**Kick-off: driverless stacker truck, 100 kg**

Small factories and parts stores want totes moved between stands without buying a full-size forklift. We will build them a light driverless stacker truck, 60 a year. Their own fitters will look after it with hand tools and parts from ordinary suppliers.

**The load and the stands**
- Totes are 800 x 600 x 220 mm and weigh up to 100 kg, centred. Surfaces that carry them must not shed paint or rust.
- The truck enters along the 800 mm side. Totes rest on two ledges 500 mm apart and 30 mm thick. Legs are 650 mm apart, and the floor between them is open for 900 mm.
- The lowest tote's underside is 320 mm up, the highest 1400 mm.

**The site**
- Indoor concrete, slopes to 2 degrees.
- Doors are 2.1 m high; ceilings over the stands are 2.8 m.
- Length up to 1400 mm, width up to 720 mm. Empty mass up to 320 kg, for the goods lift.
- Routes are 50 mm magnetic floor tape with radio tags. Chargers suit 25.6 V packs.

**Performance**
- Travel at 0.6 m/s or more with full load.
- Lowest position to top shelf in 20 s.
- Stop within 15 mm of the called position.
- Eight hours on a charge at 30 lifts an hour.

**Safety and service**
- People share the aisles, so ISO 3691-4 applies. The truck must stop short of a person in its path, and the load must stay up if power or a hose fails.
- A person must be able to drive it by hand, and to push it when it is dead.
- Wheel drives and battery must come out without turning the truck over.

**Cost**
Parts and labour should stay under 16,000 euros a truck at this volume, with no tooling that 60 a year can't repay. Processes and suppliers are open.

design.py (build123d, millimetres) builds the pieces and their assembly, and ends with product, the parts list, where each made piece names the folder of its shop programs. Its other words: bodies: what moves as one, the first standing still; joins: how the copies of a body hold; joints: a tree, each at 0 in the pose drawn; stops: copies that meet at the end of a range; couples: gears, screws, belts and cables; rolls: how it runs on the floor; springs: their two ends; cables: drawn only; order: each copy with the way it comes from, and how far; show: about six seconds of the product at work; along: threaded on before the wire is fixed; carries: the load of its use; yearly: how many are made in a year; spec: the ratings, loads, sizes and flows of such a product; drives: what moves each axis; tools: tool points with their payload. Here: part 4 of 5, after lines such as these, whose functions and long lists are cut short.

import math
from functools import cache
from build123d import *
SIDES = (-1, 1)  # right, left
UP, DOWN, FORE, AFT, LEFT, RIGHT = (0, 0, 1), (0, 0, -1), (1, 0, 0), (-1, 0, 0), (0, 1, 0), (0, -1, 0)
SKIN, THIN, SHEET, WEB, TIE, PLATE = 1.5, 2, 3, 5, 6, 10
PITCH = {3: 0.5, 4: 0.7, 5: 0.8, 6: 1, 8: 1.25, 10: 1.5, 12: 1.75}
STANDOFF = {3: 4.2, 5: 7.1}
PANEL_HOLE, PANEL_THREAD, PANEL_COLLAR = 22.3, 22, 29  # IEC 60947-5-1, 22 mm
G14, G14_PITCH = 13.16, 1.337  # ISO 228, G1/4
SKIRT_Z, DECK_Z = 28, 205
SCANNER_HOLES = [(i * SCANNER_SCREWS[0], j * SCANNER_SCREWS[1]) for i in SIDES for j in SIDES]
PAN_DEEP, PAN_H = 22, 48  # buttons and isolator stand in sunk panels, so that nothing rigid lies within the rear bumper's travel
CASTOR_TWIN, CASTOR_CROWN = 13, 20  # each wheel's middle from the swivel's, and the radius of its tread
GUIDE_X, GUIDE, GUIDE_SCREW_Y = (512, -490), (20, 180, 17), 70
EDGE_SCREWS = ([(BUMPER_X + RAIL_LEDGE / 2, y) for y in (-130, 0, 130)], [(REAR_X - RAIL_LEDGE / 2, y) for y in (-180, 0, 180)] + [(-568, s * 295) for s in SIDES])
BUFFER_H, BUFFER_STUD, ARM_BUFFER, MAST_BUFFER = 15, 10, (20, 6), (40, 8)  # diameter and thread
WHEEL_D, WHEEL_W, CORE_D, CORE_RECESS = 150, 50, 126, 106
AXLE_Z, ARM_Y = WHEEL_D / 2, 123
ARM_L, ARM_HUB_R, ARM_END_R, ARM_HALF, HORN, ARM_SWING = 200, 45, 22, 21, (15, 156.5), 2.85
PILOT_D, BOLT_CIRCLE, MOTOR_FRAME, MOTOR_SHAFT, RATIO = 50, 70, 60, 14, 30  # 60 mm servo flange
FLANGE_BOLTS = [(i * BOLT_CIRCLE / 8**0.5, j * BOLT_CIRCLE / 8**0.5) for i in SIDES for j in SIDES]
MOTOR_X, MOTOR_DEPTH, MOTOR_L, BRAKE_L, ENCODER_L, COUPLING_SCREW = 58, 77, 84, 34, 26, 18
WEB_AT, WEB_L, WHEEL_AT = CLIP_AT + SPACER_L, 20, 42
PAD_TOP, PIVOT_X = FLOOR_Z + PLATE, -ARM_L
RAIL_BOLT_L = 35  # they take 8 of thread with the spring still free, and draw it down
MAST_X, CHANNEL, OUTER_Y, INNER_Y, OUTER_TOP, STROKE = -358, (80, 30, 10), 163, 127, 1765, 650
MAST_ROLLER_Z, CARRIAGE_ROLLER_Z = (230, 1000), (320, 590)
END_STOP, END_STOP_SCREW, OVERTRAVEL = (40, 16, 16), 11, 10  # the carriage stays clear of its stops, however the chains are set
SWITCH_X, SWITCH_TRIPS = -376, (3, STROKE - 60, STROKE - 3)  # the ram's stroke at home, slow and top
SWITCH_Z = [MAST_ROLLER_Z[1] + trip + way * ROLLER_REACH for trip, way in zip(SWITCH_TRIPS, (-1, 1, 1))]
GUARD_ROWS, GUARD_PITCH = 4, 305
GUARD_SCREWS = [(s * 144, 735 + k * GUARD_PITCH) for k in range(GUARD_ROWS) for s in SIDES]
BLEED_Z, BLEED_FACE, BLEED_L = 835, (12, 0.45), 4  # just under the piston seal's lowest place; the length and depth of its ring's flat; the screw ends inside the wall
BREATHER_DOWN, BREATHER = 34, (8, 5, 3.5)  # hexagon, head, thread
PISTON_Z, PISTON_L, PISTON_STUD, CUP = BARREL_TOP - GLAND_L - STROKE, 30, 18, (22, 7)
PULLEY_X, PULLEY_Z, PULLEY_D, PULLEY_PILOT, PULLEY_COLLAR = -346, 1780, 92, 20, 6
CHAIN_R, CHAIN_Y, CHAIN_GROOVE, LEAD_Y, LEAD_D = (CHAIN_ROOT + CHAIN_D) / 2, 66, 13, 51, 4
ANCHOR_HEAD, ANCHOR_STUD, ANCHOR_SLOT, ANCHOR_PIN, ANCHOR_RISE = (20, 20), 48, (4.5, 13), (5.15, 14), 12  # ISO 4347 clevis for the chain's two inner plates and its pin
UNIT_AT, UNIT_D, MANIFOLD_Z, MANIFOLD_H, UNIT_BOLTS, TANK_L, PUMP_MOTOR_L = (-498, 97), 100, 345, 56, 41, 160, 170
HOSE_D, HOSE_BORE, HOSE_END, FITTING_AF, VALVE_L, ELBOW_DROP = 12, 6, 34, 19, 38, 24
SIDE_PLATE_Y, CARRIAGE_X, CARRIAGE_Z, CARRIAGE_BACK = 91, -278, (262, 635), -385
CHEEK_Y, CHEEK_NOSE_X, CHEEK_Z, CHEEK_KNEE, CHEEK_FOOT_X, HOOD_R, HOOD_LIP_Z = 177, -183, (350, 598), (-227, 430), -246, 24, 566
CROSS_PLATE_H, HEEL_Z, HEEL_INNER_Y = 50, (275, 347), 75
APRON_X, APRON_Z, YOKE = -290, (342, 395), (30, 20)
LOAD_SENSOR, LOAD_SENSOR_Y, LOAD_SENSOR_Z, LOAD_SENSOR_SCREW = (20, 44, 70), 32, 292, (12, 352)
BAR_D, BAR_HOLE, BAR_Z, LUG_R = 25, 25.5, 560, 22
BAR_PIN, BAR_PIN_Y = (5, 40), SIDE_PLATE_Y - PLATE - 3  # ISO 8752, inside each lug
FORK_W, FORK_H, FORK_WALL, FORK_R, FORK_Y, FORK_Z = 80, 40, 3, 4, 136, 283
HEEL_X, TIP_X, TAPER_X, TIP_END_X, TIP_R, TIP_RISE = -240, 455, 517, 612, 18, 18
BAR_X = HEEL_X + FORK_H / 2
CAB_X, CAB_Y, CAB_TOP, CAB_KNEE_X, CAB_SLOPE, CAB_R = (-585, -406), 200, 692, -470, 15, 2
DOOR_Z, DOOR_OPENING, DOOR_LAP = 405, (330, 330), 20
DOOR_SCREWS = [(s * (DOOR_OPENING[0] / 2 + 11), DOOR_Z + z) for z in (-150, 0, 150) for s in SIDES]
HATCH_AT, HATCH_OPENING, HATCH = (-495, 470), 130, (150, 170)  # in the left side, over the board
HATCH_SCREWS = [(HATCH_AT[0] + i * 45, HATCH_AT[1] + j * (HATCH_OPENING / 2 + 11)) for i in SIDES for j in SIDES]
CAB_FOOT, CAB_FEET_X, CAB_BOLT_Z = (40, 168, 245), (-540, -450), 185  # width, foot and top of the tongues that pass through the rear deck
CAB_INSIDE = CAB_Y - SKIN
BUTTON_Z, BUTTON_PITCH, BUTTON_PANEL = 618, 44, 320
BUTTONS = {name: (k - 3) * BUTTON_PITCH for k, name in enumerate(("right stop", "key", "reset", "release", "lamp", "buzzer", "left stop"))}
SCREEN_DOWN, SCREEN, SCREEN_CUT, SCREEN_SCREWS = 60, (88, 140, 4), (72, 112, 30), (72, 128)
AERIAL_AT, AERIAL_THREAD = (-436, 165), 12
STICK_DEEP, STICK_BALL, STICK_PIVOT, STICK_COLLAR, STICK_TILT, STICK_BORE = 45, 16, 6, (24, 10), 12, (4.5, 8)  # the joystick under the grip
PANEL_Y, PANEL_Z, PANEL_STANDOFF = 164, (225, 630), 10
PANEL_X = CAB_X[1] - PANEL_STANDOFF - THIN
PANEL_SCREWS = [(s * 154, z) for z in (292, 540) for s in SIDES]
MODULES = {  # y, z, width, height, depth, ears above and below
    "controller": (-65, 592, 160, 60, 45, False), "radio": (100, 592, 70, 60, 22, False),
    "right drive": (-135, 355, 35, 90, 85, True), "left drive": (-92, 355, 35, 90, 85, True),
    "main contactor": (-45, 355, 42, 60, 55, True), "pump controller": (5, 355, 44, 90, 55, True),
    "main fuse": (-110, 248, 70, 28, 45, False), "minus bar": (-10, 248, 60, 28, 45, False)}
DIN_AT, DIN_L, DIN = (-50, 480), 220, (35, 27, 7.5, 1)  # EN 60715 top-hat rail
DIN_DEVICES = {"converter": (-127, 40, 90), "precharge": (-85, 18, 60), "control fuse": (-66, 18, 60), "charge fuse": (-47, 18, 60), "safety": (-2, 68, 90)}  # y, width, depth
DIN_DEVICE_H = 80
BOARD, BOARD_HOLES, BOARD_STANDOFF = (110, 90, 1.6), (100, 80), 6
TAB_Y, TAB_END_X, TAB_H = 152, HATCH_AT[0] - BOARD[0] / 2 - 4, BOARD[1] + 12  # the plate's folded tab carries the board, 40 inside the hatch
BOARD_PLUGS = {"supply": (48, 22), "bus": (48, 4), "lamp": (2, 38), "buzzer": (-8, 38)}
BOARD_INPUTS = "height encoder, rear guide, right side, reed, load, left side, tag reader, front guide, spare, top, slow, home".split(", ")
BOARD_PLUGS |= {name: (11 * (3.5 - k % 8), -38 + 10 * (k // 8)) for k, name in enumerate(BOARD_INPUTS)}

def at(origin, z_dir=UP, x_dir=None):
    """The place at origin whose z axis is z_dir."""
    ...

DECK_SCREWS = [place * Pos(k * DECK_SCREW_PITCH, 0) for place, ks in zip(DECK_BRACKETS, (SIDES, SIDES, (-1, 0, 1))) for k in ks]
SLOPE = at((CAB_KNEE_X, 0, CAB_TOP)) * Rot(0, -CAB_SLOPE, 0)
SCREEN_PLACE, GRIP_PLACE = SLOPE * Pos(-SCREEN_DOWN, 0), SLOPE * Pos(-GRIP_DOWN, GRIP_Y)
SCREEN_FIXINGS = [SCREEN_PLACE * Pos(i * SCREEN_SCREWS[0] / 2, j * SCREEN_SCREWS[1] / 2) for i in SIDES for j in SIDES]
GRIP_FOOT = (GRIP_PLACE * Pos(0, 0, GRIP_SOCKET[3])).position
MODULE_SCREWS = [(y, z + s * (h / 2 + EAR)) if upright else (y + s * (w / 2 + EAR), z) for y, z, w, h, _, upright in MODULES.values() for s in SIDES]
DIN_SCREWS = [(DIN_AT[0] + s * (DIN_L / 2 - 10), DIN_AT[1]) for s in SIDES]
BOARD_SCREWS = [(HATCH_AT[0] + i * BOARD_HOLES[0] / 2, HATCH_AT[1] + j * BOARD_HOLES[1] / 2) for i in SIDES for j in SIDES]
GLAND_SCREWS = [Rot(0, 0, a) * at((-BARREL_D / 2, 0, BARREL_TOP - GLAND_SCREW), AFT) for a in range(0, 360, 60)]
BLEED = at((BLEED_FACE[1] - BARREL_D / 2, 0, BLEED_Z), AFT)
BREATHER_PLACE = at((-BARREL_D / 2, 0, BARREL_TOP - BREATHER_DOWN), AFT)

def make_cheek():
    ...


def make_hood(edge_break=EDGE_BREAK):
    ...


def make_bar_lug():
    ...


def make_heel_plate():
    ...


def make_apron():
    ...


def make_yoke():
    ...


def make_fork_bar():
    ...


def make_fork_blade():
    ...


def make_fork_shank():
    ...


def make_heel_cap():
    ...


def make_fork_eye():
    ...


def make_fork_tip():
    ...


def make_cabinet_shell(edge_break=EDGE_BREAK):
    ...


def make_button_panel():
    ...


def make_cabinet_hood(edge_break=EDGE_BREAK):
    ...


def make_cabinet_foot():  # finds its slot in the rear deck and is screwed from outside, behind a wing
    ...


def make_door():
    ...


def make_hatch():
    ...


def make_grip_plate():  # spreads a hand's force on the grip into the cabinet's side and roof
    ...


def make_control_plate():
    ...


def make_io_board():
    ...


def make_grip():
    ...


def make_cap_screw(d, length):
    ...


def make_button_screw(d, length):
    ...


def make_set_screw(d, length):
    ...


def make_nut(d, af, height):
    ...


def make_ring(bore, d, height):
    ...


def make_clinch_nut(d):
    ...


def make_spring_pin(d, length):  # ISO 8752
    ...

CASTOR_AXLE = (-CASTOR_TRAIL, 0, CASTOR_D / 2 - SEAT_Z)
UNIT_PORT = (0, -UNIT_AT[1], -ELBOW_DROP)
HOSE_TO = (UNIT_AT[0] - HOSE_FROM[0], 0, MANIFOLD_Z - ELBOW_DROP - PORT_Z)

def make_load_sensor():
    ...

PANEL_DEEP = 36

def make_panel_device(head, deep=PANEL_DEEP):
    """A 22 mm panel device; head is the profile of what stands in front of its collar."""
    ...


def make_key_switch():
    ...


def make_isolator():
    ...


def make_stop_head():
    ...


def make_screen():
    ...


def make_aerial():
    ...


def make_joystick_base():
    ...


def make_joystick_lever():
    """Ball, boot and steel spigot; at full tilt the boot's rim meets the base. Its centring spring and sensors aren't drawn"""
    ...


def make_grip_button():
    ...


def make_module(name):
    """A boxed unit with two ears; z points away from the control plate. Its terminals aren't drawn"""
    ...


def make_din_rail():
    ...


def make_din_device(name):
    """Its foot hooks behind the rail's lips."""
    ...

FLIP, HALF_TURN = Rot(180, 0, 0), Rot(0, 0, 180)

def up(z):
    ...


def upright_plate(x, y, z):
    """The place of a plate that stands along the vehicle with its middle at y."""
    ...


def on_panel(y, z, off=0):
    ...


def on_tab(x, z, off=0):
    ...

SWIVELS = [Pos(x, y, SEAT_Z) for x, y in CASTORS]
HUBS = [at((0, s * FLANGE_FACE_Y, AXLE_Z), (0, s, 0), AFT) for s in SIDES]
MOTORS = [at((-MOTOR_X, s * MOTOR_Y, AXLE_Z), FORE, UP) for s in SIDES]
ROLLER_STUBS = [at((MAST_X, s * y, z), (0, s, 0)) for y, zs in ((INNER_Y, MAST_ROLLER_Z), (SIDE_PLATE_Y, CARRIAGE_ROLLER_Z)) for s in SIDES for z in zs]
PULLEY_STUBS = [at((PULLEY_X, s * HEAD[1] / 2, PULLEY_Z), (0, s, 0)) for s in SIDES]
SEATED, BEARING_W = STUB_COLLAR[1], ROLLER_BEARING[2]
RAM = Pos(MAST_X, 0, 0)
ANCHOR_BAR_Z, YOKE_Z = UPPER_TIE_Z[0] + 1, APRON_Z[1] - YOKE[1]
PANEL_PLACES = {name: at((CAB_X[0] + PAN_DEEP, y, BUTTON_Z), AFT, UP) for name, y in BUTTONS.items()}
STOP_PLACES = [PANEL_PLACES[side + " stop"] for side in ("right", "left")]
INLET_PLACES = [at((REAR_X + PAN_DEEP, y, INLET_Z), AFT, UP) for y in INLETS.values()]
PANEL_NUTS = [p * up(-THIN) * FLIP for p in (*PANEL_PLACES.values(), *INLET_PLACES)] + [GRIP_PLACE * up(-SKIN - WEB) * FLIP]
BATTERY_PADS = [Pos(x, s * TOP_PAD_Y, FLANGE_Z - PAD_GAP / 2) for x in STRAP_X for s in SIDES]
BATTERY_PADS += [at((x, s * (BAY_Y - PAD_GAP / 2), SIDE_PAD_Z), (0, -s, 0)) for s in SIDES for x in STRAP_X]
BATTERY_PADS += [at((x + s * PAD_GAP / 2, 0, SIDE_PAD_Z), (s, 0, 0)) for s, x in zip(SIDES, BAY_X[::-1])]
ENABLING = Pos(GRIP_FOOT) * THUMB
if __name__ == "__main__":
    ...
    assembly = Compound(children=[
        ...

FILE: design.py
        *[upright_plate(0, s * (CHEEK_Y + PLATE / 2), 0) * make_cheek() for s in SIDES],  # Cheek
        Location() * make_hood(),  # Carriage hood-1
        *[upright_plate(BAR_X, k * (SIDE_PLATE_Y - PLATE / 2), BAR_Z) * make_bar_lug() for k in (-1, 0, 1)],  # Bar lug
        *[Pos(HEEL_X - PLATE, s * (CHEEK_Y + HEEL_INNER_Y) / 2, sum(HEEL_Z) / 2) * make_heel_plate() for s in SIDES],  # Heel plate
        Pos(APRON_X, 0) * make_apron(),  # Apron-1
        Pos(APRON_X, 0, YOKE_Z) * make_yoke(),  # Yoke-1
        Pos(APRON_X, LOAD_SENSOR_Y, LOAD_SENSOR_Z) * make_load_sensor(),  # Load sensor-1
        *[at((APRON_X + TIE, LOAD_SENSOR_Y + s * LOAD_SENSOR_SCREW[0], LOAD_SENSOR_SCREW[1]), FORE) * make_button_screw(4, 12) for s in SIDES],  # Load sensor screw
        at((BAR_X, 0, BAR_Z), LEFT) * make_fork_bar(),  # Fork bar-1
        *[at((BAR_X + BAR_PIN[1] / 2, s * BAR_PIN_Y, BAR_Z), FORE) * make_spring_pin(*BAR_PIN) for s in SIDES],  # Bar pin
        *[Pos(HEEL_X + SHEET, s * FORK_Y, FORK_Z - FORK_H / 2) * make_fork_blade() for s in SIDES],  # Fork blade
        *[Pos(HEEL_X, s * FORK_Y, FORK_Z - FORK_H / 2) * make_heel_cap() for s in SIDES],  # Heel cap
        *[Pos(BAR_X, s * FORK_Y, FORK_Z) * Rot(0, 0, 90) * make_fork_shank() for s in SIDES],  # Fork shank
        *[Pos(BAR_X, s * FORK_Y, BAR_Z) * make_fork_eye() for s in SIDES],  # Fork eye
        *[Pos(TIP_X, s * FORK_Y, FORK_Z) * make_fork_tip() for s in SIDES],  # Fork tip
        *[at((BAR_X + BAR_D / 2 + 8, s * FORK_Y, BAR_Z), FORE) * make_set_screw(8, 8) for s in SIDES],  # Fork screw
        Location() * make_cabinet_shell(),  # Cabinet shell-1
        Pos(CAB_X[0] + PAN_DEEP, 0, BUTTON_Z) * make_button_panel(),  # Button panel-1
        Location() * make_cabinet_hood(),  # Cabinet hood-1
        SLOPE * up(-SKIN - WEB) * make_grip_plate(),  # Grip plate-1
        *[Pos(x, s * (CAB_INSIDE - TIE / 2)) * make_cabinet_foot() for s in SIDES for x in CAB_FEET_X],  # Cabinet foot
        *[at((x, s * (CAB_INSIDE + WEB), CAB_BOLT_Z), (0, s, 0)) * make_cap_screw(6, 12) for s in SIDES for x in CAB_FEET_X],  # Cabinet bolt
        Pos(CAB_X[0] - SKIN, 0, DOOR_Z) * make_door(),  # Door-1
        *[at((CAB_X[0] + SKIN, y, z), FORE) * make_clinch_nut(4) for y, z in DOOR_SCREWS],  # Door nut
        *[at((CAB_X[0] - SKIN, y, z), AFT) * make_button_screw(4, 8) for y, z in DOOR_SCREWS],  # Door screw
        Pos(0, CAB_Y + SKIN) * make_hatch(),  # Hatch-1
        *[at((x, CAB_Y - SKIN, z), RIGHT) * make_clinch_nut(4) for x, z in HATCH_SCREWS],  # Hatch nut
        *[at((x, CAB_Y + SKIN, z), LEFT) * make_button_screw(4, 8) for x, z in HATCH_SCREWS],  # Hatch screw
        Pos(PANEL_X, 0) * make_control_plate(),  # Control plate-1
        *[at((CAB_X[1], y, z), AFT) * make_ring(5, STANDOFF[5], PANEL_STANDOFF) for y, z in PANEL_SCREWS],  # Plate standoff
        *[on_panel(y, z) * make_button_screw(5, 10) for y, z in PANEL_SCREWS],  # Plate screw
        *[on_panel(y, z, -THIN) * FLIP * make_clinch_nut(4) for y, z in MODULE_SCREWS + DIN_SCREWS],  # Plate nut
        *[on_panel(y, z, THIN) * make_button_screw(4, 8) for y, z in MODULE_SCREWS],  # Module screw
        on_panel(*MODULES["controller"][:2]) * make_module("controller"),  # Vehicle controller-1
        on_panel(*MODULES["radio"][:2]) * make_module("radio"),  # Radio-1
        *[on_panel(*MODULES[name][:2]) * make_module(name) for name in ("right drive", "left drive")],  # Servo drive
        on_panel(*MODULES["main contactor"][:2]) * make_module("main contactor"),  # Contactor-1
        on_panel(*MODULES["pump controller"][:2]) * make_module("pump controller"),  # Pump controller-1
        on_panel(*MODULES["main fuse"][:2]) * make_module("main fuse"),  # Main fuse-1
        on_panel(*MODULES["minus bar"][:2]) * make_module("minus bar"),  # Minus bar-1
        on_panel(*DIN_AT) * make_din_rail(),  # DIN rail-1
        *[on_panel(y, z, DIN[3]) * make_button_screw(4, 8) for y, z in DIN_SCREWS],  # DIN rail screw
        on_panel(DIN_DEVICES["safety"][0], DIN_AT[1]) * make_din_device("safety"),  # Safety controller-1
        on_panel(DIN_DEVICES["precharge"][0], DIN_AT[1]) * make_din_device("precharge"),  # Precharge relay-1
        on_panel(DIN_DEVICES["charge fuse"][0], DIN_AT[1]) * make_din_device("charge fuse"),  # Charge fuse-1
        on_panel(DIN_DEVICES["converter"][0], DIN_AT[1]) * make_din_device("converter"),  # Converter-1
        on_panel(DIN_DEVICES["control fuse"][0], DIN_AT[1]) * make_din_device("control fuse"),  # Control fuse-1
        on_tab(*HATCH_AT, BOARD_STANDOFF) * make_io_board(),  # IO board-1
        *[on_tab(x, z) * make_ring(3, STANDOFF[3], BOARD_STANDOFF) for x, z in BOARD_SCREWS],  # Board standoff
        *[on_tab(x, z, BOARD_STANDOFF + BOARD[2]) * make_button_screw(3, 6) for x, z in BOARD_SCREWS],  # Board screw
        SCREEN_PLACE * make_screen(),  # Touchscreen-1
        *[place * up(-SKIN) * FLIP * make_clinch_nut(3) for place in SCREEN_FIXINGS],  # Screen nut
        *[place * up(SCREEN[2]) * make_button_screw(3, 8) for place in SCREEN_FIXINGS],  # Screen screw
        Pos(*AERIAL_AT, CAB_TOP) * make_aerial(),  # Aerial-1
        Pos(*AERIAL_AT, CAB_TOP - SKIN) * FLIP * make_nut(AERIAL_THREAD, 17, 4),  # Aerial nut-1
        *[place * make_panel_device([(0, 5)]) for place in STOP_PLACES],  # Stop switch
        *[place * make_stop_head() for place in STOP_PLACES],  # Stop button
        PANEL_PLACES["key"] * make_key_switch(),  # Key switch-1
        PANEL_PLACES["reset"] * make_panel_device([(11, 5), (11, 9, 1), (0, 9)]),  # Reset button-1
        PANEL_PLACES["release"] * make_panel_device([(13, 5), (13, 14), (11, 14), (11, 9), (0, 9)]),  # Release button-1
        PANEL_PLACES["lamp"] * make_panel_device([(12, 5), (12, 36, 6), (0, 36)]),  # Warning lamp-1
        PANEL_PLACES["buzzer"] * make_panel_device([(12, 5), (12, 13, 2), (2, 13), (2, 8), (0, 8)]),  # Buzzer-1
        INLET_PLACES[0] * make_isolator(),  # Isolator-1
        INLET_PLACES[1] * make_panel_device([(11, 5), (11, 10), (13, 10), (13, 18, 2), (0, 18)]),  # Charge socket-1
        *[place * make_nut(PANEL_THREAD, 27, 5) for place in PANEL_NUTS],  # Panel nut
        GRIP_PLACE * make_joystick_base(),  # Joystick base-1
        GRIP_PLACE * make_joystick_lever(),  # Joystick lever-1
        Pos(GRIP_FOOT) * make_grip(),  # Grip-1
        ENABLING * make_grip_button(),  # Grip button-1
    ])


# ---------------------------------------------------------------- Pieces

GREY, BLACK, BRIGHT = "#444447 paint", "#1c1c1e paint", "zinc steel"
S235, S355, DC01, C45, FREE_CUTTING, STAINLESS = "mild steel S235", "structural steel S355", "steel DC01", "steel C45", "free-cutting steel 11SMnPb30", "stainless steel 304"
MADE = {
    (S235, GREY): "Floor, Mast bulkhead, Axle bulkhead, Keel, Battery wall, Battery stop, Pivot pad, Rail lug, Seat web, Mast seat, Castor shelf, Swing arm, Arm boss, Side block, Cabinet foot, Skirt, Nose sill, Rear sill, Rear wall, "
                  "Right wing, Left wing, Wing bracket, Recess floor, Recess wall, Recess roof, Rear deck, Deck post, Deck cover, Tie packer, Carriage hood, Grip plate",
    (S355, GREY): "Mast foot, Right outer upright, Left outer upright, Inner upright, Upper tie, Tie lug, Lower tie, Inner tie, Crossbar, Side plate, Cross plate, Cheek, Bar lug, Heel plate, Apron, Yoke",
    (DC01, GREY): "Deck bracket, Cabinet shell, Cabinet hood, Door, Hatch, Button panel, Inlet panel",
    (S235, BRIGHT): "Scanner bracket, Clevis, Unit bracket, Chain keeper",
    (S355, BRIGHT): "Hub housing, Wheel core, Head block, Ram base, Barrel, Spring rail",
    (S235, "steel"): "Stop tube",
    (S355, "blackened steel"): "End stop, Mast shoe, Anchor bar",
    (C45, BRIGHT): "Pulley, Pulley stub",
    (C45, "blackened steel"): "Axle, Pivot pin, Roller stub, Chain anchor, Fork bar",
    ("case-hardening steel 16MnCr5", "steel"): "Roller",
    (C45, "chrome"): "Rod",
    (FREE_CUTTING, BRIGHT): "Spring seat, Axle spacer, Rod socket",
    ("galvanised steel DX51D", BRIGHT): "Battery strap, Control plate",
    (STAINLESS, "stainless steel"): "Fork blade, Heel cap, Fork shank, Fork eye, Fork tip",
    (STAINLESS, GREY): "Front rail, Rear rail",
    ("phosphor bronze", "chrome"): "Gland",
    ("phosphor bronze", "bronze"): "Piston",
    ("spring steel", BLACK): "Wheel spring",
    ("acetal (POM)", "black plastic"): "Thrust pad",
    ("PA12", "dark grey plastic"): "Right lead clamp, Left lead clamp",
    ("PC", "clear"): "Guard",
    ("PA12", "#d8901c plastic"): "Grip",
    ("FR4", "green plastic"): "IO board"}
STANDARD = {
    "ISO7380 M3x6": "Board screw", "ISO7380 M3x8": "Screen screw", "ISO7380 M3x12": "Reed screw", "ISO7380 M4x8": "Door screw, Hatch screw, Module screw, DIN rail screw, Keeper screw",
    "ISO7380 M4x10": "Deck screw, Guide screw, Reader screw, Scanner screw, Encoder screw", "ISO7380 M4x12": "Load sensor screw", "ISO7380 M4x20": "Guard screw",
    "ISO7380 M5x10": "Strap screw, Rail screw, Bumper screw, Bracket screw, Plate screw", "ISO4762 M4x16": "Motor screw", "ISO4762 M4x45": "Side sensor screw",
    f"ISO4762 M6x{RAIL_BOLT_L}": "Spring rail bolt", "ISO4762 M5x25": "Seat screw, Housing screw", f"ISO4762 M4x{BLEED_L}": "Bleed screw", "ISO4762 M6x12": "Cabinet bolt", "ISO4762 M6x20": "End stop screw, Shoe screw",
    "ISO4762 M8x12": "Castor bolt", "ISO4762 M8x14": "Unit foot bolt",
    "ISO4762 M8x16": "Ram screw, Clevis bolt", "ISO4762 M8x25": "Anchor bar screw", "ISO4762 M10x20": "Unit bolt", "ISO4762 M12x25": "Mast bolt", "ISO10642 M4x8": "Wing screw", "ISO10642 M10x60": "Rod screw",
    "ISO4026 M4x16": "Pivot screw", "ISO4026 M5x5": "Coupling screw", "ISO4026 M6x8": "Gland screw", "ISO4026 M8x8": "Fork screw", "ISO4032 M12": "Anchor nut", "ISO4035 M12": "Anchor jam nut",
    "ISO7040 M16": "Wheel nut", "ISO7089 M12": "Mast washer", "ISO7089 M16": "Wheel washer", "DIN6799 4": "Chain pin clip", "ISO2338 10x20": "Mast dowel", "ISO2338 8x16": "Clevis dowel",
    "CLINCH M3": "Screen nut", "CLINCH M4": "Deck nut, Door nut, Hatch nut, Plate nut", "STANDOFF M3x6": "Board standoff", "STANDOFF M5x10": "Plate standoff",
    "BEARING 6204": "Mast bearing inner ring, Mast bearing outer ring", "BEARING 6205": "Hub bearing inner ring, Hub bearing outer ring"}


def threads(d, starts, along, depth, pitch=None, male=False):
    return [{"male": male, "d": d, "pitch": pitch or PITCH[d], "from": list(p), "to": list(Vector(p) + Vector(along) * depth)} for p in starts]


def unit(name, finish, material, grams, tapped=(), **more):
    return {"bought": name, "finish": finish, "material": material, "grams": grams, **({"threads": tapped} if tapped else {}), **more}


ORIGIN, DARK, PALE = [(0, 0, 0)], "black plastic", "light grey plastic"
GEARBOX = "right-angle planetary gearbox 30:1, 60 mm flange, keyed hollow output 16, 45 N m"
SERVO = "brushless servo motor 24 V 200 W, 0.64 N m, 3000 rpm, with 0.7 N m spring brake and SIL 2 sine-cosine safety encoder"
CASTOR = "pressed steel twin-wheel swivel castor, two crowned polyurethane wheels 80 x 20, trail 34, height 128, holes 60 x 80, 200 kg"
POWER_UNIT = ("hydraulic power unit: motor 24 V 800 W, gear pump 2.4 l/min, relief 60 bar, check valve, "
              "normally closed proportional lowering valve 24 V 16 W, 0.2 to 2.4 l/min, with hand knob, 1 l tank")
HOSE = "thermoplastic hydraulic hose SAE 100R7 DN6, smallest bend radius 35, 2 x G 1/4 swivel, 200 mm, 190 bar"
JOYSTICK = "three-axis Hall joystick 22 mm, 12 degrees each way, sprung to centre, keyed hollow steel lever 10 with boot, CAN, 24 V 0.5 W"
STOP = "emergency stop switch 22 mm, 40 mm mushroom, 2 NC, 24 V 3 A"
PANEL_MALE = threads(PANEL_THREAD, ORIGIN, DOWN, PANEL_DEEP, 1.5, True)
UNITS = {
    "Grommet": unit("rubber grommet for a 40 mm hole, 40 x 32, 5 mm panel", "black rubber", "rubber EPDM", 6),
    "Seat grommet": unit("rubber grommet for a 28 mm hole, 28 x 22, 10 mm panel", "black rubber", "rubber EPDM", 5),
    "Lead bush": unit("slit rubber bush for an 8 mm hole, grips a 4 mm lead", "black rubber", "rubber EPDM", 0.5),
    "Pad shim": unit("shim ring DIN 988 8 x 14 x 1", "steel", "steel", 0.8),
    "Battery pad": unit("self-adhesive cellular EPDM pad 30 x 30 x 6", "black rubber", "foam", 0.8),
    "Cross pin": unit("slotted spring pin ISO 8752 8 x 50, heavy duty, 42.76 kN", "blackened steel", "spring steel", 11.2),
    "Bar pin": unit("slotted spring pin ISO 8752 5 x 40, heavy duty, 17.54 kN", "blackened steel", "spring steel", 3.7),
    "Chain pin": unit("hardened connecting pin for leaf chain LH0822, 5.09 x 23, headed and grooved", "blackened steel", "steel", 4),
    "Port ring": unit("flat sealing ring DIN 7603 13.5 x 18 x 1.5, copper, for G 1/4", "copper", "copper", 1.5),
    "Bleed ring": unit("flat sealing ring DIN 7603 4 x 8 x 1, copper, for M4", "copper", "copper", 0.3),
    "Breather": unit("breather plug M5 with sintered bronze filter, 40 um", "brass", "brass", 2, threads(5, ORIGIN, DOWN, BREATHER[2], male=True)),
    "Front bumper": unit("safety contact edge 338 x 50 x 15, carrier at its back, 2 wires with 8k2 end resistor, 24 V", "#2a2a2c rubber", "rubber EPDM", 300, threads(5, [(x, y, 0) for x, y in EDGE_SCREWS[0]], UP, 10)),
    "Rear bumper": unit("safety contact edge 644 x 40 x 15, mitred, carrier at its back, 2 wires with 8k2 end resistor, 24 V", "#2a2a2c rubber", "rubber EPDM", 460, threads(5, [(x, y, 0) for x, y in EDGE_SCREWS[1]], UP, 10)),
    "Guide sensor": unit("magnetic guide sensor, 16 points, CAN, 24 V 1 W", DARK, "ABS", 150, threads(4, [(0, s * GUIDE_SCREW_Y, 0) for s in SIDES], UP, 10)),
    "Tag reader": unit("RFID tag reader 125 kHz, CAN, 24 V 1.5 W", DARK, "ABS", 110),
    "Scanner": unit("safety laser scanner, type 3, 80 x 80 x 95, 270 degrees, 5 m protective field with two safety outputs, warning field with its own output, five pairs of field-select inputs, 24 V 6 W", DARK, "PC", 500,
                    threads(4, [(x, y, 0) for x, y in SCANNER_HOLES], DOWN, 10)),
    "Battery": unit("lithium iron phosphate battery 25.6 V 80 Ah, 100 A, with protection board, thermistor, 80 A terminal fuse and handle", "blue plastic", "ABS", 18000),
    "Castor plate": unit(CASTOR, BRIGHT, "steel", 295), "Castor fork": unit(CASTOR, BRIGHT, "steel", 380), "Castor wheel": unit(CASTOR, "dark grey plastic", "polyurethane", 110),
    "Rubber buffer": unit("rubber buffer 20 x 15, one stud M6 x 10", "black rubber", "rubber NR", 10, threads(ARM_BUFFER[1], ORIGIN, DOWN, BUFFER_STUD, male=True)),
    "Mast buffer": unit("rubber buffer 40 x 15, one stud M8 x 10, 1200 N", "black rubber", "rubber NR", 42, threads(MAST_BUFFER[1], ORIGIN, DOWN, BUFFER_STUD, male=True)),
    "Pivot bush": unit("sintered bronze flanged bush 16 x 22 x 16, flange 28 x 3", "bronze", "sintered bronze", 26),
    "Pivot circlip": unit("shaft circlip DIN 471 16 x 1, groove 15.2 x 1.1", "blackened steel", "spring steel", 0.7, flexible=True),
    "Stub circlip": unit("shaft circlip DIN 471 20 x 1.2, groove 19 x 1.3", "blackened steel", "spring steel", 1.3, flexible=True),
    "Hub circlip": unit("bore circlip DIN 472 52 x 2, groove 55 x 2.15", "blackened steel", "spring steel", 8, flexible=True),
    "Gearbox key": unit("parallel key DIN6885 A 5 x 5 x 20, steel C45", "steel", C45, 3.7),
    "Wheel key": unit("parallel key DIN6885 A 6 x 6 x 14, steel C45", "steel", C45, 3.6),
    "Gearbox case": unit(GEARBOX, "aluminium", "aluminium", 1150, threads(5, [(x, y, 0) for x, y in FLANGE_BOLTS], DOWN, 8) + threads(4, [(MOTOR_X, y, z - MOTOR_DEPTH) for y, z in FLANGE_BOLTS], AFT, 12)),
    "Gearbox output": unit(GEARBOX, "steel", "steel", 540), "Gearbox input": unit(GEARBOX, "steel", "steel", 120, threads(5, [(-13, 0, COUPLING_SCREW)], FORE, 6)),
    "Motor stator": unit(SERVO, BLACK, "aluminium", 720), "Motor rotor": unit(SERVO, "steel", "steel", 300), "Motor brake": unit(SERVO, BLACK, "steel", 380), "Motor encoder": unit(SERVO, DARK, "PA6-GF30", 80),
    "Tyre": unit("cast polyurethane tyre band 150 x 50 for bonding on a 126 core, 92 Shore A, 350 kg", "dark grey plastic", "polyurethane", 310),
    "Wiper": unit("rod wiper 20 x 28 x 5, press-in", "black rubber", "rubber NBR", 2),
    "Piston seal": unit("hydraulic u-cup seal 22 x 32 x 7, NBR 90 Shore A, 160 bar", "black rubber", "rubber NBR", 3),
    "Side sensor": unit("photoelectric clearance sensor, 1 m, PNP, 24 V 0.5 W", "#3a3a3c plastic", "ABS", 60),
    "Reed switch": unit("reed switch 28 x 20 x 8, 24 V 0.5 A", DARK, "ABS", 12), "Switch magnet": unit("switch magnet 28 x 20 x 8", DARK, "ABS", 15),
    "Proximity switch": unit("inductive proximity switch M12 x 1, 4 mm, PNP, 24 V 0.2 W", "nickel", "brass", 25, threads(12, ORIGIN, UP, 32, 1, True)),
    "Switch nut": unit("thin panel nut M12x1, hexagon 17, 4 thick, brass", "nickel", "brass", 4.6, threads(12, ORIGIN, UP, 4, 1)),
    "Aerial nut": unit("thin panel nut M12x1, hexagon 17, 4 thick, brass", "nickel", "brass", 4.6, threads(12, ORIGIN, UP, 4, 1)),
    "Draw-wire encoder": unit("draw-wire encoder, 1500 mm, CAN, 24 V 1 W", DARK, "aluminium", 220),
    "Wire end": unit("wire end stud M4", "steel", STAINLESS, 4, threads(4, ORIGIN, DOWN, 7, male=True)),
    "Guard washer": unit("large or penny washer ISO7093 M4, 12 x 1, zinc steel", BRIGHT, "steel", 0.8),
    "Ram washer": unit("large or penny washer ISO7093 M8, 24 x 2, zinc steel", BRIGHT, "steel", 6.2),
    "Power unit": unit(POWER_UNIT, BLACK, "steel", 8200, threads(10, [(s * UNIT_BOLTS, -UNIT_D / 2, 0) for s in SIDES], LEFT, 20) + threads(G14, [UNIT_PORT], DOWN, 9, G14_PITCH, True)),

    "Burst valve": unit("hose burst valve G 1/4, closes at 5 l/min", BRIGHT, "steel", 100, threads(G14, ORIGIN, DOWN, 11, G14_PITCH, True) + threads(G14, [(0, 0, VALVE_L)], UP, 9, G14_PITCH, True)),
    "Hose": unit(HOSE, DARK, "TPU", 130, threads(G14, ORIGIN, AFT, 9, G14_PITCH) + threads(G14, [HOSE_TO], DOWN, 9, G14_PITCH)),
    "Load sensor": unit("photoelectric load sensor, 600 mm, PNP, 24 V 0.5 W", "dark grey plastic", "ABS", 90, threads(4, [(0, s * LOAD_SENSOR_SCREW[0], LOAD_SENSOR_SCREW[1] - LOAD_SENSOR_Z) for s in SIDES], AFT, 10)),
    "Vehicle controller": unit("AGV controller, 2 x CAN, Ethernet, 24 V 8 W", "aluminium", "aluminium", 480), "Radio": unit("Wi-Fi client 2.4 and 5 GHz, 24 V 3 W", DARK, "aluminium", 130),
    "Servo drive": unit("servo drive 24 V, 12 A, 36 A peak, CAN, with two-channel safe stop 1 and safe torque off, safe brake output, braking resistor, and a brake release input that works with the drive dead", BLACK, "aluminium", 340),
    "Contactor": unit("DC contactor 24 V 100 A with mirror contact, coil 4 W", DARK, "PA6-GF30", 300),
    "Pump controller": unit("PWM pump controller 24 V 60 A, CAN, with enable input and current-controlled valve output", BLACK, "aluminium", 380),
    "Main fuse": unit("fuse holder with 50 A fuse, 32 V", DARK, "PA6-GF30", 90), "Minus bar": unit("covered terminal bar, 8 ways, 100 A", DARK, "PA6-GF30", 110),
    "DIN rail": unit("top-hat rail EN 60715 35 x 7.5, 220 long", BRIGHT, "steel", 76),
    "Safety controller": unit("safety controller PL e with two-axis speed monitor for sine-cosine encoders, 28 safe inputs, 6 pairs of safe outputs 2 A, 10 field-select outputs, CAN, 24 V 8 W", "yellow plastic", "PA6", 450),
    "Precharge relay": unit("rail relay 24 V 6 A with 22 ohm 10 W precharge resistor", PALE, "PA6", 70), "Converter": unit("DC converter 18 to 36 V in, 24 V 5 A out, 120 W", PALE, "PA6", 400),
    "Control fuse": unit("rail fuse holder with 6 A fuse, 32 V", PALE, "PA6", 55), "Charge fuse": unit("rail fuse holder with 20 A fuse, 32 V", PALE, "PA6", 55),
    "Touchscreen": unit("4.3 inch touchscreen 24 V 3 W", DARK, "ABS", 260),
    "Aerial": unit("dual-band rod aerial, M12 x 1 stud", DARK, "ABS", 30, threads(AERIAL_THREAD, ORIGIN, DOWN, 12, 1, True)),
    "Stop switch": unit(STOP, "yellow plastic", "PA6", 40, PANEL_MALE), "Stop button": unit(STOP, "red plastic", "PA6", 15),
    "Key switch": unit("key selector 22 mm, off, automatic and hand, with a supply contact and two mode contacts, 24 V 6 A", "chrome", "zinc", 70, PANEL_MALE),
    "Release button": unit("shrouded push button 22 mm, springs back, 2 NO and 2 positive-opening NC, 24 V 3 A", DARK, "PA6", 45, PANEL_MALE), "Reset button": unit("push button 22 mm, 1 NO, 24 V 3 A", "blue plastic", "PA6", 30, PANEL_MALE),
    "Warning lamp": unit("flashing LED lamp 22 mm, amber, 24 V 0.5 W", "orange plastic", "PC", 22, PANEL_MALE), "Buzzer": unit("panel buzzer 22 mm, 85 dB, 24 V 0.5 W", DARK, "PA6", 22, PANEL_MALE),
    "Isolator": unit("battery isolator switch 22 mm, 32 V 100 A", "red plastic", "PA6-GF30", 90, PANEL_MALE), "Charge socket": unit("keyed charging socket 22 mm with sprung cap, 2 finger-safe poles and pilot contact, 29 V 20 A", DARK, "PA6-GF30", 40, PANEL_MALE),
    "Panel nut": unit("panel nut M22 x 1.5, hexagon 27, 5 thick", DARK, "PA6-GF30", 2, threads(PANEL_THREAD, ORIGIN, UP, 5, 1.5)),
    "Joystick base": unit(JOYSTICK, DARK, "PA6-GF30", 45, threads(PANEL_THREAD, ORIGIN, DOWN, STICK_DEEP, 1.5, True)), "Joystick lever": unit(JOYSTICK, "black rubber", "steel", 50),
    "Grip button": unit("three-position enabling switch IEC 60947-5-8, 16 mm, off-on-off, two channels, with boot, 24 V 1 A", DARK, "PA6", 9)}
PIECES = {name: {"folder": name.lower().replace(" ", "_"), "material": material, "finish": finish} for (material, finish), names in MADE.items() for name in names.split(", ")}
PIECES |= {name: {"bought": standard} for standard, names in STANDARD.items() for name in names.split(", ")} | UNITS
PIECES["Deck screw"]["finish"], PIECES["Wing screw"]["finish"] = "blackened steel", "blackened steel"
PIECES["Piston"]["threads"] = threads(12, [(0, 0, PISTON_STUD)], DOWN, PISTON_STUD - 3.5, male=True)
PIECES["Rod"]["threads"] = threads(12, ORIGIN, UP, PISTON_STUD + 4)
PIECES["Chain anchor"]["threads"] = threads(12, [(0, 0, -ANCHOR_STUD)], UP, ANCHOR_STUD - 3.5, male=True)
PIECES["Left outer upright"]["threads"] = threads(12, [(MAST_X - SWITCH_X, 0, z) for z in SWITCH_Z], LEFT, CHANNEL[2], 1)

# ---------------------------------------------------------------- Bodies, joints and joins


def one(names, k=1):
    """Copy k of each of the pieces named."""
    return [f"{name}-{k}" for name in names.split(", ")]


def run(names, first, last):
    return [f"{name}-{k}" for name in names.split(", ") for k in range(first, last + 1)]


def share(names, k, each):
    """The copies that go with the kth of several like units."""
    return run(names, each * (k - 1) + 1, each * k)


def joined(how, copy, others):
    return [[copy, other, how] for other in others]


def paired(how, these, those):
    return [[a, b, how] for a, b in zip(these, those, strict=True)]


def joint(name, on, place, axis=None, travel=None, kind="hinge", **more):
    way = axis or Plane(place).z_dir
    return {"name": name, "type": kind, "on": on, "moves": name, "at": [round(v, 3) for v in place.position], "axis": [round(v, 4) + 0 for v in way], **({"range": travel} if travel else {}), **more}


HANDS = list(zip((1, 2), SIDES, ("right", "left")))
FORK = "Fork blade, Heel cap, Fork shank, Fork eye, Fork tip, Fork screw"
ON_STUB, ANCHOR = "Roller stub, Pad shim, Thrust pad, Mast bearing inner ring, Stub circlip", "Chain anchor, Chain pin, Chain pin clip, Anchor jam nut, Anchor nut"
ON_RAIL = "Safety controller, Precharge relay, Converter, Control fuse, Charge fuse"
BODIES = {"frame": one("Floor"),
          "lift": one("Crossbar, Piston, Piston seal, Rod, Rod socket, Rod screw, Head block, Cross pin, Switch magnet") + one("Ram washer, Ram screw", 2) + run("Inner upright, Inner tie, Mast shoe, Pulley stub, Chain keeper", 1, 2) + run("End stop, Shoe screw, Keeper screw, " + ON_STUB, 1, 4)
          + run("End stop screw", 1, 8) + run("Mast bearing inner ring", 9, 12) + run("Stub circlip", 9, 10) + run("Reed screw", 3, 4),
          "carriage": one("Cross plate, Carriage hood, Apron, Yoke, Load sensor, Fork bar, Wire end") + one("Lead bush", 5) + run("Side plate, Cheek, Bar pin, Heel plate, Load sensor screw, " + FORK, 1, 2)
          + run("Bar lug", 1, 3) + run(ON_STUB, 5, 8) + run(ANCHOR, 3, 4),
          "joystick": one("Joystick lever, Grip, Grip button")}
JOINTS = [joint("lift", "frame", RAM * up(PISTON_Z), UP, [0, STROKE], "slide"), joint("carriage", "lift", RAM * up(CARRIAGE_ROLLER_Z[0]), UP, [-OVERTRAVEL, STROKE + OVERTRAVEL], "slide"),
          joint("joystick", "frame", GRIP_PLACE * up(STICK_PIVOT), travel={way: [-STICK_TILT, STICK_TILT] for way in ("tilt", "lean", "turn")}, kind="ball", holds_by=one("Joystick base, Joystick lever"))]
# The chains raise the carriage in the inner mast by as much as the ram raises that. Pulleys and guide rollers turn by friction and have no couple
COUPLES = [{"follows": "carriage", "drive": "lift", "ratio": 1, "cable": True}]
STOPS = [{"joint": "lift", "at": 0, "between": ["Mast shoe-1", "Mast buffer-1"]}, {"joint": "lift", "at": STROKE, "between": ["Piston-1", "Gland-1"]},
         {"joint": "carriage", "at": -OVERTRAVEL, "between": ["Roller-5", "End stop-1"]}, {"joint": "carriage", "at": STROKE + OVERTRAVEL, "between": ["Roller-6", "End stop-3"]}]
JOINS = [
    *joined("weld", "Floor-1", one("Skirt, Rear sill, Mast bulkhead, Keel") + run("Seat web, Wing bracket, Battery stop, Battery wall, Axle bulkhead, Pivot pad", 1, 2)),
    *joined("weld", "Mast seat-1", one("Mast bulkhead, Rear wall") + run("Seat web", 1, 2) + run("Deck post", 1, 4)), *joined("weld", "Mast bulkhead-1", one("Keel") + run("Seat web, Pivot pad, Rail lug", 1, 2)),
    *joined("weld", "Skirt-1", one("Mast bulkhead, Castor shelf, Recess floor, Recess roof") + run("Axle bulkhead", 1, 2)), *paired("weld", run("Battery wall", 1, 2), run("Axle bulkhead", 1, 2)),
    *joined("weld", "Nose sill-1", one("Skirt, Floor, Recess floor")), *joined("weld", "Recess wall-1", one("Recess floor, Recess roof")), *paired("weld", one("Castor shelf, Keel"), run("Battery stop", 1, 2)),
    *joined("weld", "Rear wall-1", one("Inlet panel")), *joined("weld", "Rear deck-1", one("Rear wall") + run("Deck post", 1, 4)), *joined("weld", "Deck cover-1", run("Deck bracket", 1, 3)), *paired("press", run("Deck nut", 1, 7), [f"Deck bracket-{k}" for k in (1, 1, 2, 2, 3, 3, 3)]),
    *joined("snap", "Mast seat-1", one("Seat grommet")), *joined("snap", "Axle bulkhead-2", one("Grommet", 3)),
    *paired("press", run("Lead bush", 1, 5), one("Nose sill, Rear sill, Guard, Anchor bar, Yoke")),
    *paired("glue", run("Battery pad", 1, len(BATTERY_PADS)), [f"Battery {on}-{k}" for on in ("strap", "wall") for k in (1, 1, 2, 2)] + run("Battery stop", 1, 2)),
    *joined("snap", "Mast bulkhead-1", run("Grommet", 1, 2)), *joined("press", "Mast seat-1", run("Mast dowel", 1, 2)),
    *joined("weld", "Mast foot-1", one("Right outer upright, Left outer upright")), *joined("weld", "Upper tie-1", run("Tie lug", 1, 2)), *joined("weld", "Lower tie-1", run("Tie packer", 1, 2)),
    *joined("weld", "Right outer upright-1", one("Tie lug, Tie packer")), *joined("weld", "Left outer upright-1", one("Tie lug, Tie packer", 2)),
    *joined("weld", "Ram base-1", one("Stop tube, Barrel")), *joined("press", "Fork bar-1", run("Bar pin", 1, 2)), *joined("press", "Gland-1", one("Wiper")),
    *joined("press", "Head block-1", one("Cross pin") + run("Pulley stub", 1, 2)), *paired("snap", run("Chain pin clip", 1, 4), run("Chain pin", 1, 4)),
    *joined("weld", "Cross plate-1", one("Carriage hood") + run("Side plate, Cheek", 1, 2) + run("Bar lug", 1, 3)), *joined("weld", "Apron-1", one("Yoke")),
    *joined("weld", "Cabinet shell-1", one("Cabinet hood, Grip plate, Button panel") + run("Cabinet foot", 1, 4)), *joined("weld", "Cabinet hood-1", one("Grip plate")),
    *joined("press", "Cabinet shell-1", run("Door nut", 1, len(DOOR_SCREWS)) + run("Hatch nut", 1, 4)),
    *joined("press", "Cabinet hood-1", run("Plate standoff, Screen nut", 1, 4)), *joined("glue", "Grip-1", one("Joystick lever, Grip button")),
    *joined("press", "Control plate-1", run("Plate nut", 1, len(MODULE_SCREWS + DIN_SCREWS)) + run("Board standoff", 1, 4)), *joined("snap", "DIN rail-1", one(ON_RAIL))]
for k, s, side in HANDS:
    BODIES[f"{side} arm"] = one("Swing arm, Arm boss, Spring seat, Seat screw, Gearbox case, Motor stator, Motor brake, Motor encoder, Hub housing, Hub circlip", k) + share("Pivot bush, Hub bearing outer ring", k, 2) + share("Motor screw, Housing screw", k, 4)
    BODIES[f"{side} wheel"] = one("Axle, Gearbox output, Gearbox key, Wheel key, Wheel core, Tyre, Wheel washer, Wheel nut", k) + share("Hub bearing inner ring, Axle spacer", k, 2)
    BODIES[f"{side} rotor"] = one("Motor rotor, Gearbox input, Coupling screw", k)
    BODIES[f"{side} pulley"] = one("Pulley", k) + share("Mast bearing outer ring", 4 + k, 2)
    JOINTS += [joint(f"{side} arm", "frame", Pos(PIVOT_X, s * ARM_Y, AXLE_Z), LEFT, [-ARM_SWING, ARM_SWING]), joint(f"{side} wheel", f"{side} arm", HUBS[k - 1] * up(WHEEL_AT + WHEEL_W / 2), LEFT),
               joint(f"{side} rotor", f"{side} arm", MOTORS[k - 1]), joint(f"{side} pulley", "lift", PULLEY_STUBS[k - 1] * up(PULLEY_COLLAR + BEARING_W), LEFT)]
    COUPLES += [{"follows": f"{side} rotor", "drive": f"{side} wheel", "ratio": s * RATIO, "between": one("Gearbox input, Gearbox output", k), "unit": True}]
    STOPS += [{"joint": f"{side} arm", "at": way * ARM_SWING, "between": [f"Swing arm-{k}", f"Rubber buffer-{k + 1 - way}"]} for way in SIDES]
    JOINS += [*joined("press", f"Pivot pad-{k}", share("Clevis dowel", k, 2)), *joined("weld", f"Arm boss-{k}", one("Swing arm", k)), *joined("press", f"Arm boss-{k}", share("Pivot bush", k, 2)), *joined("glue", f"Wheel core-{k}", one("Tyre", k)),
              *joined("press", f"Axle-{k}", share("Hub bearing inner ring", k, 2)), *joined("snap", f"Hub housing-{k}", one("Hub circlip", k)), *joined("snap", f"Pivot pin-{k}", one("Pivot circlip", k)),
              *joined("weld", f"Inner upright-{k}", one("Crossbar") + run("Inner tie", 1, 2)), *joined("press", f"Inner upright-{k}", share("Roller stub", k, 2)),
              *joined("press", f"Pulley stub-{k}", share("Mast bearing inner ring", 4 + k, 2)), *joined("press", f"Pulley-{k}", share("Mast bearing outer ring", 4 + k, 2)), *joined("snap", f"Pulley stub-{k}", one("Stub circlip", 8 + k)),
              *joined("weld", f"Side plate-{k}", one("Apron, Yoke") + one("Heel plate", k)), *joined("press", f"Side plate-{k}", share("Roller stub", 2 + k, 2)), *joined("weld", f"Cheek-{k}", one("Carriage hood")),
              *joined("weld", f"Fork blade-{k}", one("Heel cap, Fork shank, Fork tip", k)), *joined("weld", f"Fork shank-{k}", one("Fork eye, Heel cap", k))]
for k, stub in enumerate(ROLLER_STUBS, 1):
    BODIES[f"roller {k}"] = one("Roller, Mast bearing outer ring", k)
    JOINTS.append(joint(f"roller {k}", "lift" if k <= 4 else "carriage", stub * up(SEATED + BEARING_W / 2), LEFT))
    JOINS += [*joined("press", f"Roller stub-{k}", one("Mast bearing inner ring, Thrust pad", k)), *joined("snap", f"Roller stub-{k}", one("Stub circlip", k)), *joined("press", f"Roller-{k}", one("Mast bearing outer ring", k))]
for k, swivel in enumerate(SWIVELS, 1):
    BODIES[f"castor {k}"] = one("Castor fork", k)
    JOINTS.append(joint(f"castor {k}", "frame", swivel * up(-10)))
    for n, s in zip((2 * k - 1, 2 * k), SIDES):
        BODIES[f"castor wheel {n}"] = one("Castor wheel", n)
        JOINTS.append(joint(f"castor wheel {n}", f"castor {k}", swivel * Pos(CASTOR_AXLE) * Pos(0, s * CASTOR_TWIN), LEFT))

# ---------------------------------------------------------------- Order of assembly


def put(copies, way=None, travel=30):
    return {"put": copies, **({"from": list(way), "travel": travel} if way else {})}


def each(copies, places, travel=30, way=1):
    """One step a copy, along the z axis of its place."""
    return [put([copy], [round(way * v, 4) for v in Plane(place).z_dir], travel) for copy, place in zip(copies, places, strict=True)]


def group(name, steps, way=None, travel=30, path=None):
    return [{"group": name, "steps": steps}, {"put": ["@" + name], "path": path} if path else put(["@" + name], way, travel)]


def drive_module(k, s, side):
    out, inward, rings = (0, s, 0), (0, -s, 0), "Hub bearing inner ring, Hub bearing outer ring"
    hub = [put(one("Hub housing", k)), put(one(rings, 2 * k - 1), out, 50), *group(f"{side} axle", [put(one("Axle", k)), put(one("Gearbox key", k), AFT)], inward, 110), put(one("Axle spacer", 2 * k - 1), out, 80),
           put(one(rings, 2 * k), out, 70), put(one("Hub circlip", k), out, 55), put(one("Axle spacer", 2 * k), out, 55), put(one("Wheel key", k), AFT, 45)]
    return group(f"{side} drive", [
        put(one("Swing arm", k)), put(one("Arm boss", k), out, 40), put(one("Pivot bush", 2 * k - 1), RIGHT), put(one("Pivot bush", 2 * k), LEFT), put(one("Clevis", k), DOWN, 60), put(one("Pivot pin", k), inward, 90),
        put(one("Pivot circlip", k), out), put(one("Pivot screw, Spring seat", k), UP, 70), put(one("Seat screw", k), UP, 70), put(one("Gearbox case, Gearbox output, Gearbox input", k), inward, 50),
        put(one("Motor stator, Motor rotor, Motor brake, Motor encoder", k), AFT, 200), put(share("Motor screw", k, 4), AFT, 200), put(one("Coupling screw", k), DOWN, 50),
        *group(f"{side} hub", hub, out, 80), put(share("Housing screw", k, 4), out, 120),
        *group(f"{side} wheel", [put(one("Wheel core", k)), put(one("Tyre", k), out, 55)], out, 70), put(one("Wheel washer", k), out), put(one("Wheel nut", k), out)], UP, 220)


def rollers(first):
    """Two rollers on each side."""
    steps = []
    for k in range(first, first + 4):
        out = RIGHT if k < first + 2 else LEFT
        steps += [put(one("Roller stub", k), out), *group(f"roller {k}", [put(one("Roller", k)), put(one("Mast bearing inner ring, Mast bearing outer ring", k), out)], out), put(one("Stub circlip", k), out), put(one("Pad shim", k), out), put(one("Thrust pad", k), out)]
    return steps


def pulley(k, s, side):
    out, rings = (0, s, 0), "Mast bearing inner ring, Mast bearing outer ring"
    return [put(one("Pulley stub", k), out), *group(f"{side} pulley", [put(one("Pulley", k)), put(one(rings, 7 + 2 * k), out, 35), put(one(rings, 8 + 2 * k), out)], out, 40), put(one("Stub circlip", 8 + k), out),
            put(one("Chain keeper", k), UP, 40), put(share("Keeper screw", k, 2), UP, 40)]


def anchor(k):
    return [*group(f"anchor {k}", [put(one("Chain anchor", k)), put(one("Chain pin", k), RIGHT), put(one("Chain pin clip", k), AFT), put(one("Anchor jam nut", k), DOWN, 50)], UP, 45), put(one("Anchor nut", k), DOWN)]


def end_stops(first):
    return [step for k, s, _ in HANDS for step in ({"put": one("End stop", first + k - 1), "path": [[0, -s * 22, 0], [120, 0, 0]] if first > 1 else [[0, 0, -160]]}, put(share("End stop screw", first + k - 1, 2), (0, s, 0), 35))]


def from_below(copies, *moves):
    """In through the cabinet's open foot."""
    return {"put": copies, "path": [[round(v, 3) for v in move] for move in (*moves, (0, 0, DECK_Z - CAB_TOP))]}


CHASSIS_STEPS = [
    put(one("Floor")), put(run("Seat web, Wing bracket", 1, 2), UP), put(one("Mast bulkhead") + run("Battery stop, Battery wall", 1, 2), UP, 110), put(one("Keel") + run("Pivot pad", 1, 2), UP, 175), put(run("Rail lug", 1, 2), UP, 40),
    *[put(one("Axle bulkhead", k), (0, s, 0), 140) for k, s, _ in HANDS], put(one("Mast seat, Castor shelf"), UP, 80), put(run("Deck post", 1, 4), UP, 70),
    *group("nose", [put(one("Skirt")), put(one("Nose sill"), FORE, 50), put(one("Recess floor"), AFT, 920), put(one("Recess wall"), AFT, 880), put(one("Recess roof"), AFT, 920)], FORE, 920),
    put(one("Rear sill"), AFT, 60), *group("tail", [put(one("Rear wall")), put(one("Inlet panel"), FORE, 50)], AFT, 60), put(one("Rear deck"), UP),
    put(run("Grommet", 1, 3), FORE), put(one("Seat grommet"), UP, 80), put(one("Lead bush"), FORE), put(one("Lead bush", 2), AFT), put(run("Mast dowel, Rubber buffer", 1, 2) + run("Clevis dowel", 1, 4), UP, 190)]
RUNNING_GEAR_STEPS = [
    *[step for hand in HANDS for step in drive_module(*hand)], put(run("Clevis bolt", 1, 8), UP, 180), put(run("Wheel spring", 1, 2), UP, 110),
    *[step for k, _, side in HANDS for step in group(f"{side} spring rail", [put(one("Spring rail", k)), put(one("Spring seat, Rubber buffer", k + 2), DOWN), put(one("Seat screw", k + 2), DOWN)], UP, 50)],
    put(run("Spring rail bolt", 1, 8), UP, 50), *[put(one("Castor plate, Castor fork", k) + share("Castor wheel", k, 2), DOWN, 110) for k in range(1, 5)], put(run("Castor bolt", 1, 16), DOWN, 135),
    *group("front scanner", [put(one("Scanner bracket")), put(one("Scanner"), DOWN), put(run("Scanner screw", 1, 4), UP)], UP, 150), put(run("Bracket screw", 1, 2), UP, 75),
    put(one("Tag reader"), DOWN, 40), put(run("Reader screw", 1, 2), DOWN, 40),
    *group("front bumper", [put(one("Front rail")), put(one("Front bumper, Guide sensor"), UP), put(run("Bumper screw", 1, 3) + run("Guide screw", 1, 2), DOWN)], DOWN, 50),
    *group("rear bumper", [put(one("Rear rail")), put(["Rear bumper-1", "Guide sensor-2", "Scanner-2"], UP), put(run("Bumper screw", 4, 8) + run("Guide screw", 3, 4) + run("Scanner screw", 5, 8), DOWN)], DOWN, 130),
    put(run("Rail screw", 1, 8), DOWN, 40),
    put(one("Isolator, Charge socket"), AFT, 80), put(run("Panel nut", 8, 9), FORE, 40), *each(run("Battery pad", 5, len(BATTERY_PADS)), BATTERY_PADS[4:]), put(one("Battery"), UP, 180),
    *[step for k in (1, 2) for step in group(f"strap {k}", [put(one("Battery strap", k)), put(share("Battery pad", k, 2), DOWN)], UP)], put(run("Strap screw", 1, 4), UP)]
RAM_STEPS = [
    put(one("Ram base")), put(one("Stop tube"), UP), put(one("Barrel"), UP, 660), *each(one("Bleed ring, Bleed screw, Breather"), [BLEED, BLEED, BREATHER_PLACE]),
    *group("plunger", [put(one("Piston")), put(one("Piston seal"), DOWN), put(one("Ram washer", 2), DOWN), put(one("Ram screw", 2), DOWN), put(one("Rod"), UP)], UP, 730),
    *group("gland", [put(one("Gland")), put(one("Wiper"), UP)], UP, 320), *each(run("Gland screw", 1, len(GLAND_SCREWS)), GLAND_SCREWS),
    *group("head", [put(one("Head block")), *[step for hand in HANDS for step in pulley(*hand)]], UP, 120), put(one("Cross pin"), FORE, 60), put(one("Rod socket"), UP)]
CARRIAGE_STEPS = [
    put(one("Side plate")), put(one("Apron"), LEFT), put(one("Yoke"), LEFT, 170), put(one("Side plate", 2), LEFT), put(one("Cross plate") + run("Heel plate", 1, 2), FORE, 40), put(run("Bar lug", 1, 3), FORE, 40),
    put(one("Carriage hood"), FORE, 100), put(one("Cheek"), RIGHT), put(one("Cheek", 2), LEFT), *rollers(5), put(one("Lead bush", 5), UP, 250), *anchor(3), *anchor(4), put(one("Load sensor"), DOWN, 110), put(run("Load sensor screw", 1, 2), FORE, 120), put(one("Wire end"), DOWN, 130)]
INNER_MAST_STEPS = [
    put(one("Inner upright")), put(one("Crossbar") + run("Inner tie", 1, 2), LEFT), put(one("Inner upright", 2), LEFT), *rollers(1), *end_stops(3), put(one("Switch magnet"), FORE), put(run("Reed screw", 3, 4), FORE),
    *group("ram", RAM_STEPS, FORE, 90), put(one("Rod screw"), UP, 70), *group("carriage", CARRIAGE_STEPS, DOWN, 510), *end_stops(1),
    put(run("Mast shoe", 1, 2), DOWN), *[put(share("Shoe screw", k, 2), (0, s, 0), 35) for k, s, _ in HANDS]]
MAST_STEPS = [
    put(one("Mast foot")), put(one("Right outer upright, Left outer upright"), UP), put(one("Tie lug"), RIGHT), put(one("Tie lug", 2), LEFT), put(one("Upper tie") + run("Tie packer", 1, 2), AFT, 40), put(one("Lower tie"), AFT),
    put(run("Mast buffer", 1, 2), UP), put(one("Draw-wire encoder"), FORE, 80), put(run("Encoder screw", 1, 2), UP, 60), *group("inner mast", INNER_MAST_STEPS, UP, 1640), put(one("Ram washer"), DOWN), put(one("Ram screw"), DOWN),
    *group("anchor bar", [put(one("Anchor bar")), put(one("Lead bush", 4), UP), *anchor(1), *anchor(2)], path=[[0, 0, -60], [-80, 0, 0]]), put(run("Anchor bar screw", 1, 2), AFT, 50), put(one("Reed switch"), FORE, 150), put(run("Reed screw", 1, 2), FORE, 150),
    put(run("Proximity switch", 1, 3), LEFT, 50), put(run("Switch nut", 1, 3), LEFT, 40),
    *[put(copies, (0, s, 0), 55) for k, s, _ in HANDS for copies in (one("Side block", k), one("Side sensor", k), share("Side sensor screw", k, 2))]]
CONTROL_PLATE_STEPS = [
    put(one("Control plate")), put(run("Plate nut", 1, len(MODULE_SCREWS + DIN_SCREWS)), FORE), put(run("Board standoff", 1, 4), RIGHT), put(one("DIN rail"), AFT), put(run("DIN rail screw", 1, 2), AFT),
    put(one("Vehicle controller, Radio, Main fuse, Minus bar, Contactor, Pump controller") + run("Servo drive", 1, 2), AFT), put(run("Module screw", 1, len(MODULE_SCREWS)), AFT, 100), put(one(ON_RAIL), AFT, 90)]
CABINET_STEPS = [
    put(one("Cabinet shell")), put(one("Button panel"), FORE, 190), put(run("Door nut", 1, len(DOOR_SCREWS)), FORE, 190), put(run("Cabinet foot", 1, 4), DOWN, 50), from_below(run("Hatch nut", 1, 4), (0, -40, 0)),
    *group("hood", [put(one("Cabinet hood")), put(run("Plate standoff", 1, 4), FORE), *each(run("Screen nut", 1, 4) + one("Grip plate"), [SLOPE] * 5, way=-1)], FORE, 190),
    put(one("Key switch, Reset button, Release button, Warning lamp, Buzzer"), AFT, 65), *[put(one("Stop switch, Stop button", k), AFT, 65) for k in (1, 2)], from_below(run("Panel nut", 1, 7), Vector(FORE) * 45),
    put(one("Joystick base, Joystick lever"), Plane(SLOPE).z_dir, 60), from_below(one("Panel nut", 10), Plane(SLOPE).z_dir * -45, (0, 40, 0)), put(one("Aerial"), UP), from_below(one("Aerial nut"), (0, 0, -14), (0, -40, 0)),
    *each(one("Touchscreen"), [SLOPE], 50), *each(run("Screen screw", 1, 4), SCREEN_FIXINGS),
    *group("control plate", CONTROL_PLATE_STEPS, path=[[-10, 0, 0], [0, -4, 0], [0, 0, -450]]), put(run("Plate screw", 1, 4), AFT, 220),
    put(one("IO board"), LEFT, 40), put(run("Board screw", 1, 4), LEFT, 40), *each(one("Grip, Grip button"), [SLOPE, ENABLING])]
ORDER = [
    *CHASSIS_STEPS, *RUNNING_GEAR_STEPS, *group("mast", MAST_STEPS, UP, 80), put(run("Mast washer", 1, 8), DOWN, 135), put(run("Mast bolt", 1, 8), DOWN, 155),
    *[{"put": [copy], "path": [[-40, 0, 0], [0, 0, 120], [-160, 0, 0]]} for copy in one("Port ring, Burst valve")],
    *group("power unit", [put(one("Power unit")), put(one("Unit bracket"), DOWN, 220), put(run("Unit bolt", 1, 2), RIGHT, 70)], UP, 80), put(run("Unit foot bolt", 1, 2), UP),
    {"put": one("Hose"), "in_place": "threaded"},  # it is bent into place and its swivel nuts are screwed on
    *group("cabinet", CABINET_STEPS, path=[[0, 0, 360], [-260, 0, 0]]),
    *[put(share("Cabinet bolt", k, 2), (0, s, 0), 130) for k, s, _ in HANDS],
    *[put(copies, (0, s, 0), 70) for k, s, side in HANDS for copies in (one(f"{side.title()} wing"), share("Wing screw", k, 2))],
    *[{"put": run(f"{side.title()} lead clamp", 1, GUARD_ROWS), "path": [[-15, 0, 0], [0, s * 200, 0]]} for _, s, side in HANDS], put(one("Guard"), AFT, 10), put(one("Lead bush", 3), AFT, 240),
    put(run("Guard washer", 1, len(GUARD_SCREWS)), AFT, 240), put(run("Guard screw", 1, len(GUARD_SCREWS)), AFT, 240),
    *group("deck", [put(one("Deck cover")), put(run("Deck bracket", 1, 3), DOWN), *each(run("Deck nut", 1, 7), DECK_SCREWS, way=-1)], path=[[0, 0, 32], [1050, 0, 0]]), *each(run("Deck screw", 1, 7), DECK_SCREWS, 70),
    *[step for k, _, side in HANDS for step in group(f"{side} fork", [put(one("Fork blade", k)), put(one("Heel cap", k), AFT), put(one("Fork tip", k), FORE), put(one("Fork shank", k), UP), put(one("Fork eye", k), UP)], path=[[0, 0, -18], [900, 0, 0]])],
    put(one("Fork bar"), RIGHT, 520), put(run("Bar pin, Fork screw", 1, 2), FORE, 60),
    put(one("Hatch"), LEFT, 130), put(run("Hatch screw", 1, 4), LEFT, 130), put(one("Door"), AFT, 50), put(run("Door screw", 1, len(DOOR_SCREWS)), AFT, 60)]

# ---------------------------------------------------------------- Chains and wiring


def lead(d, *points, finish="black rubber", bend=3.7):
    """A cable along straight runs, its corners rounded to bend diameters; a point's fourth value is its body."""
    p, body = [Vector(*q[:3]) for q in points], [(*q, "frame")[3] for q in points]
    ways = [(b - a).normalized() for a, b in zip(p, p[1:])]
    through = [(body[0], p[0], ways[0])]
    for corner, on, a, b in zip(p[1:], body[1:], ways, ways[1:]):
        reach = bend * d * math.tan(math.radians(a.get_angle(b)) / 2)
        through += [(on, corner - a * reach, a), (on, corner + b * reach, b)]
    through.append((body[-1], p[-1], ways[-1]))
    return {"d": d, "finish": finish, "through": [[on, [round(v, 2) for v in place], [round(v, 3) for v in way]] for on, place, way in through]}


def over_pulley(d, y, back, front, finish):
    """From a point of the fixed mast over a pulley, down to a point of the carriage."""
    turns = [["lift", [PULLEY_X - CHAIN_R * math.cos(a), y, PULLEY_Z + CHAIN_R * math.sin(a)], [math.sin(a), 0, math.cos(a)]] for a in (k * math.pi / 4 for k in range(5))]
    return {"d": d, "finish": finish, "through": [["frame", [PULLEY_X - CHAIN_R, y, back], list(UP)], *turns, ["carriage", [PULLEY_X + CHAIN_R, y, front], list(DOWN)]]}


def face(name, side, dy=0, other=0):
    """A terminal of a unit on the control plate: on its front, other above the middle, or on its top or foot, other off the plate."""
    y, z, _, high, depth, _ = MODULES.get(name) or (DIN_DEVICES[name][0], DIN_AT[1], 0, DIN_DEVICE_H, DIN_DEVICES[name][2], 0)
    return (PANEL_X - depth, y + dy, z + other) if side == "front" else (PANEL_X - other, y + dy, z + high / 2 * (1 if side == "top" else -1))


def plug(name):
    """The top of a header on the input and output board."""
    u, v = BOARD_PLUGS[name]
    return (HATCH_AT[0] - u, TAB_Y + BOARD_STANDOFF + BOARD[2] + (6 if name in BOARD_INPUTS else 10), HATCH_AT[1] + v)


def behind(name, dy=0, dz=0):
    """The terminals of a button, lamp or buzzer."""
    return (CAB_X[0] + PAN_DEEP + PANEL_DEEP, BUTTONS[name] + dy, BUTTON_Z + dz)


def to(point, x=None, y=None, z=None):
    return tuple(old if new is None else new for old, new in zip(point, (x, y, z)))


def link(d, a, b, **lane):
    """From a out to a lane at this x or z, along it, and in to b."""
    return lead(d, a, to(a, **lane), to(b, **lane), b, finish=RED if d > 6 else "black rubber")
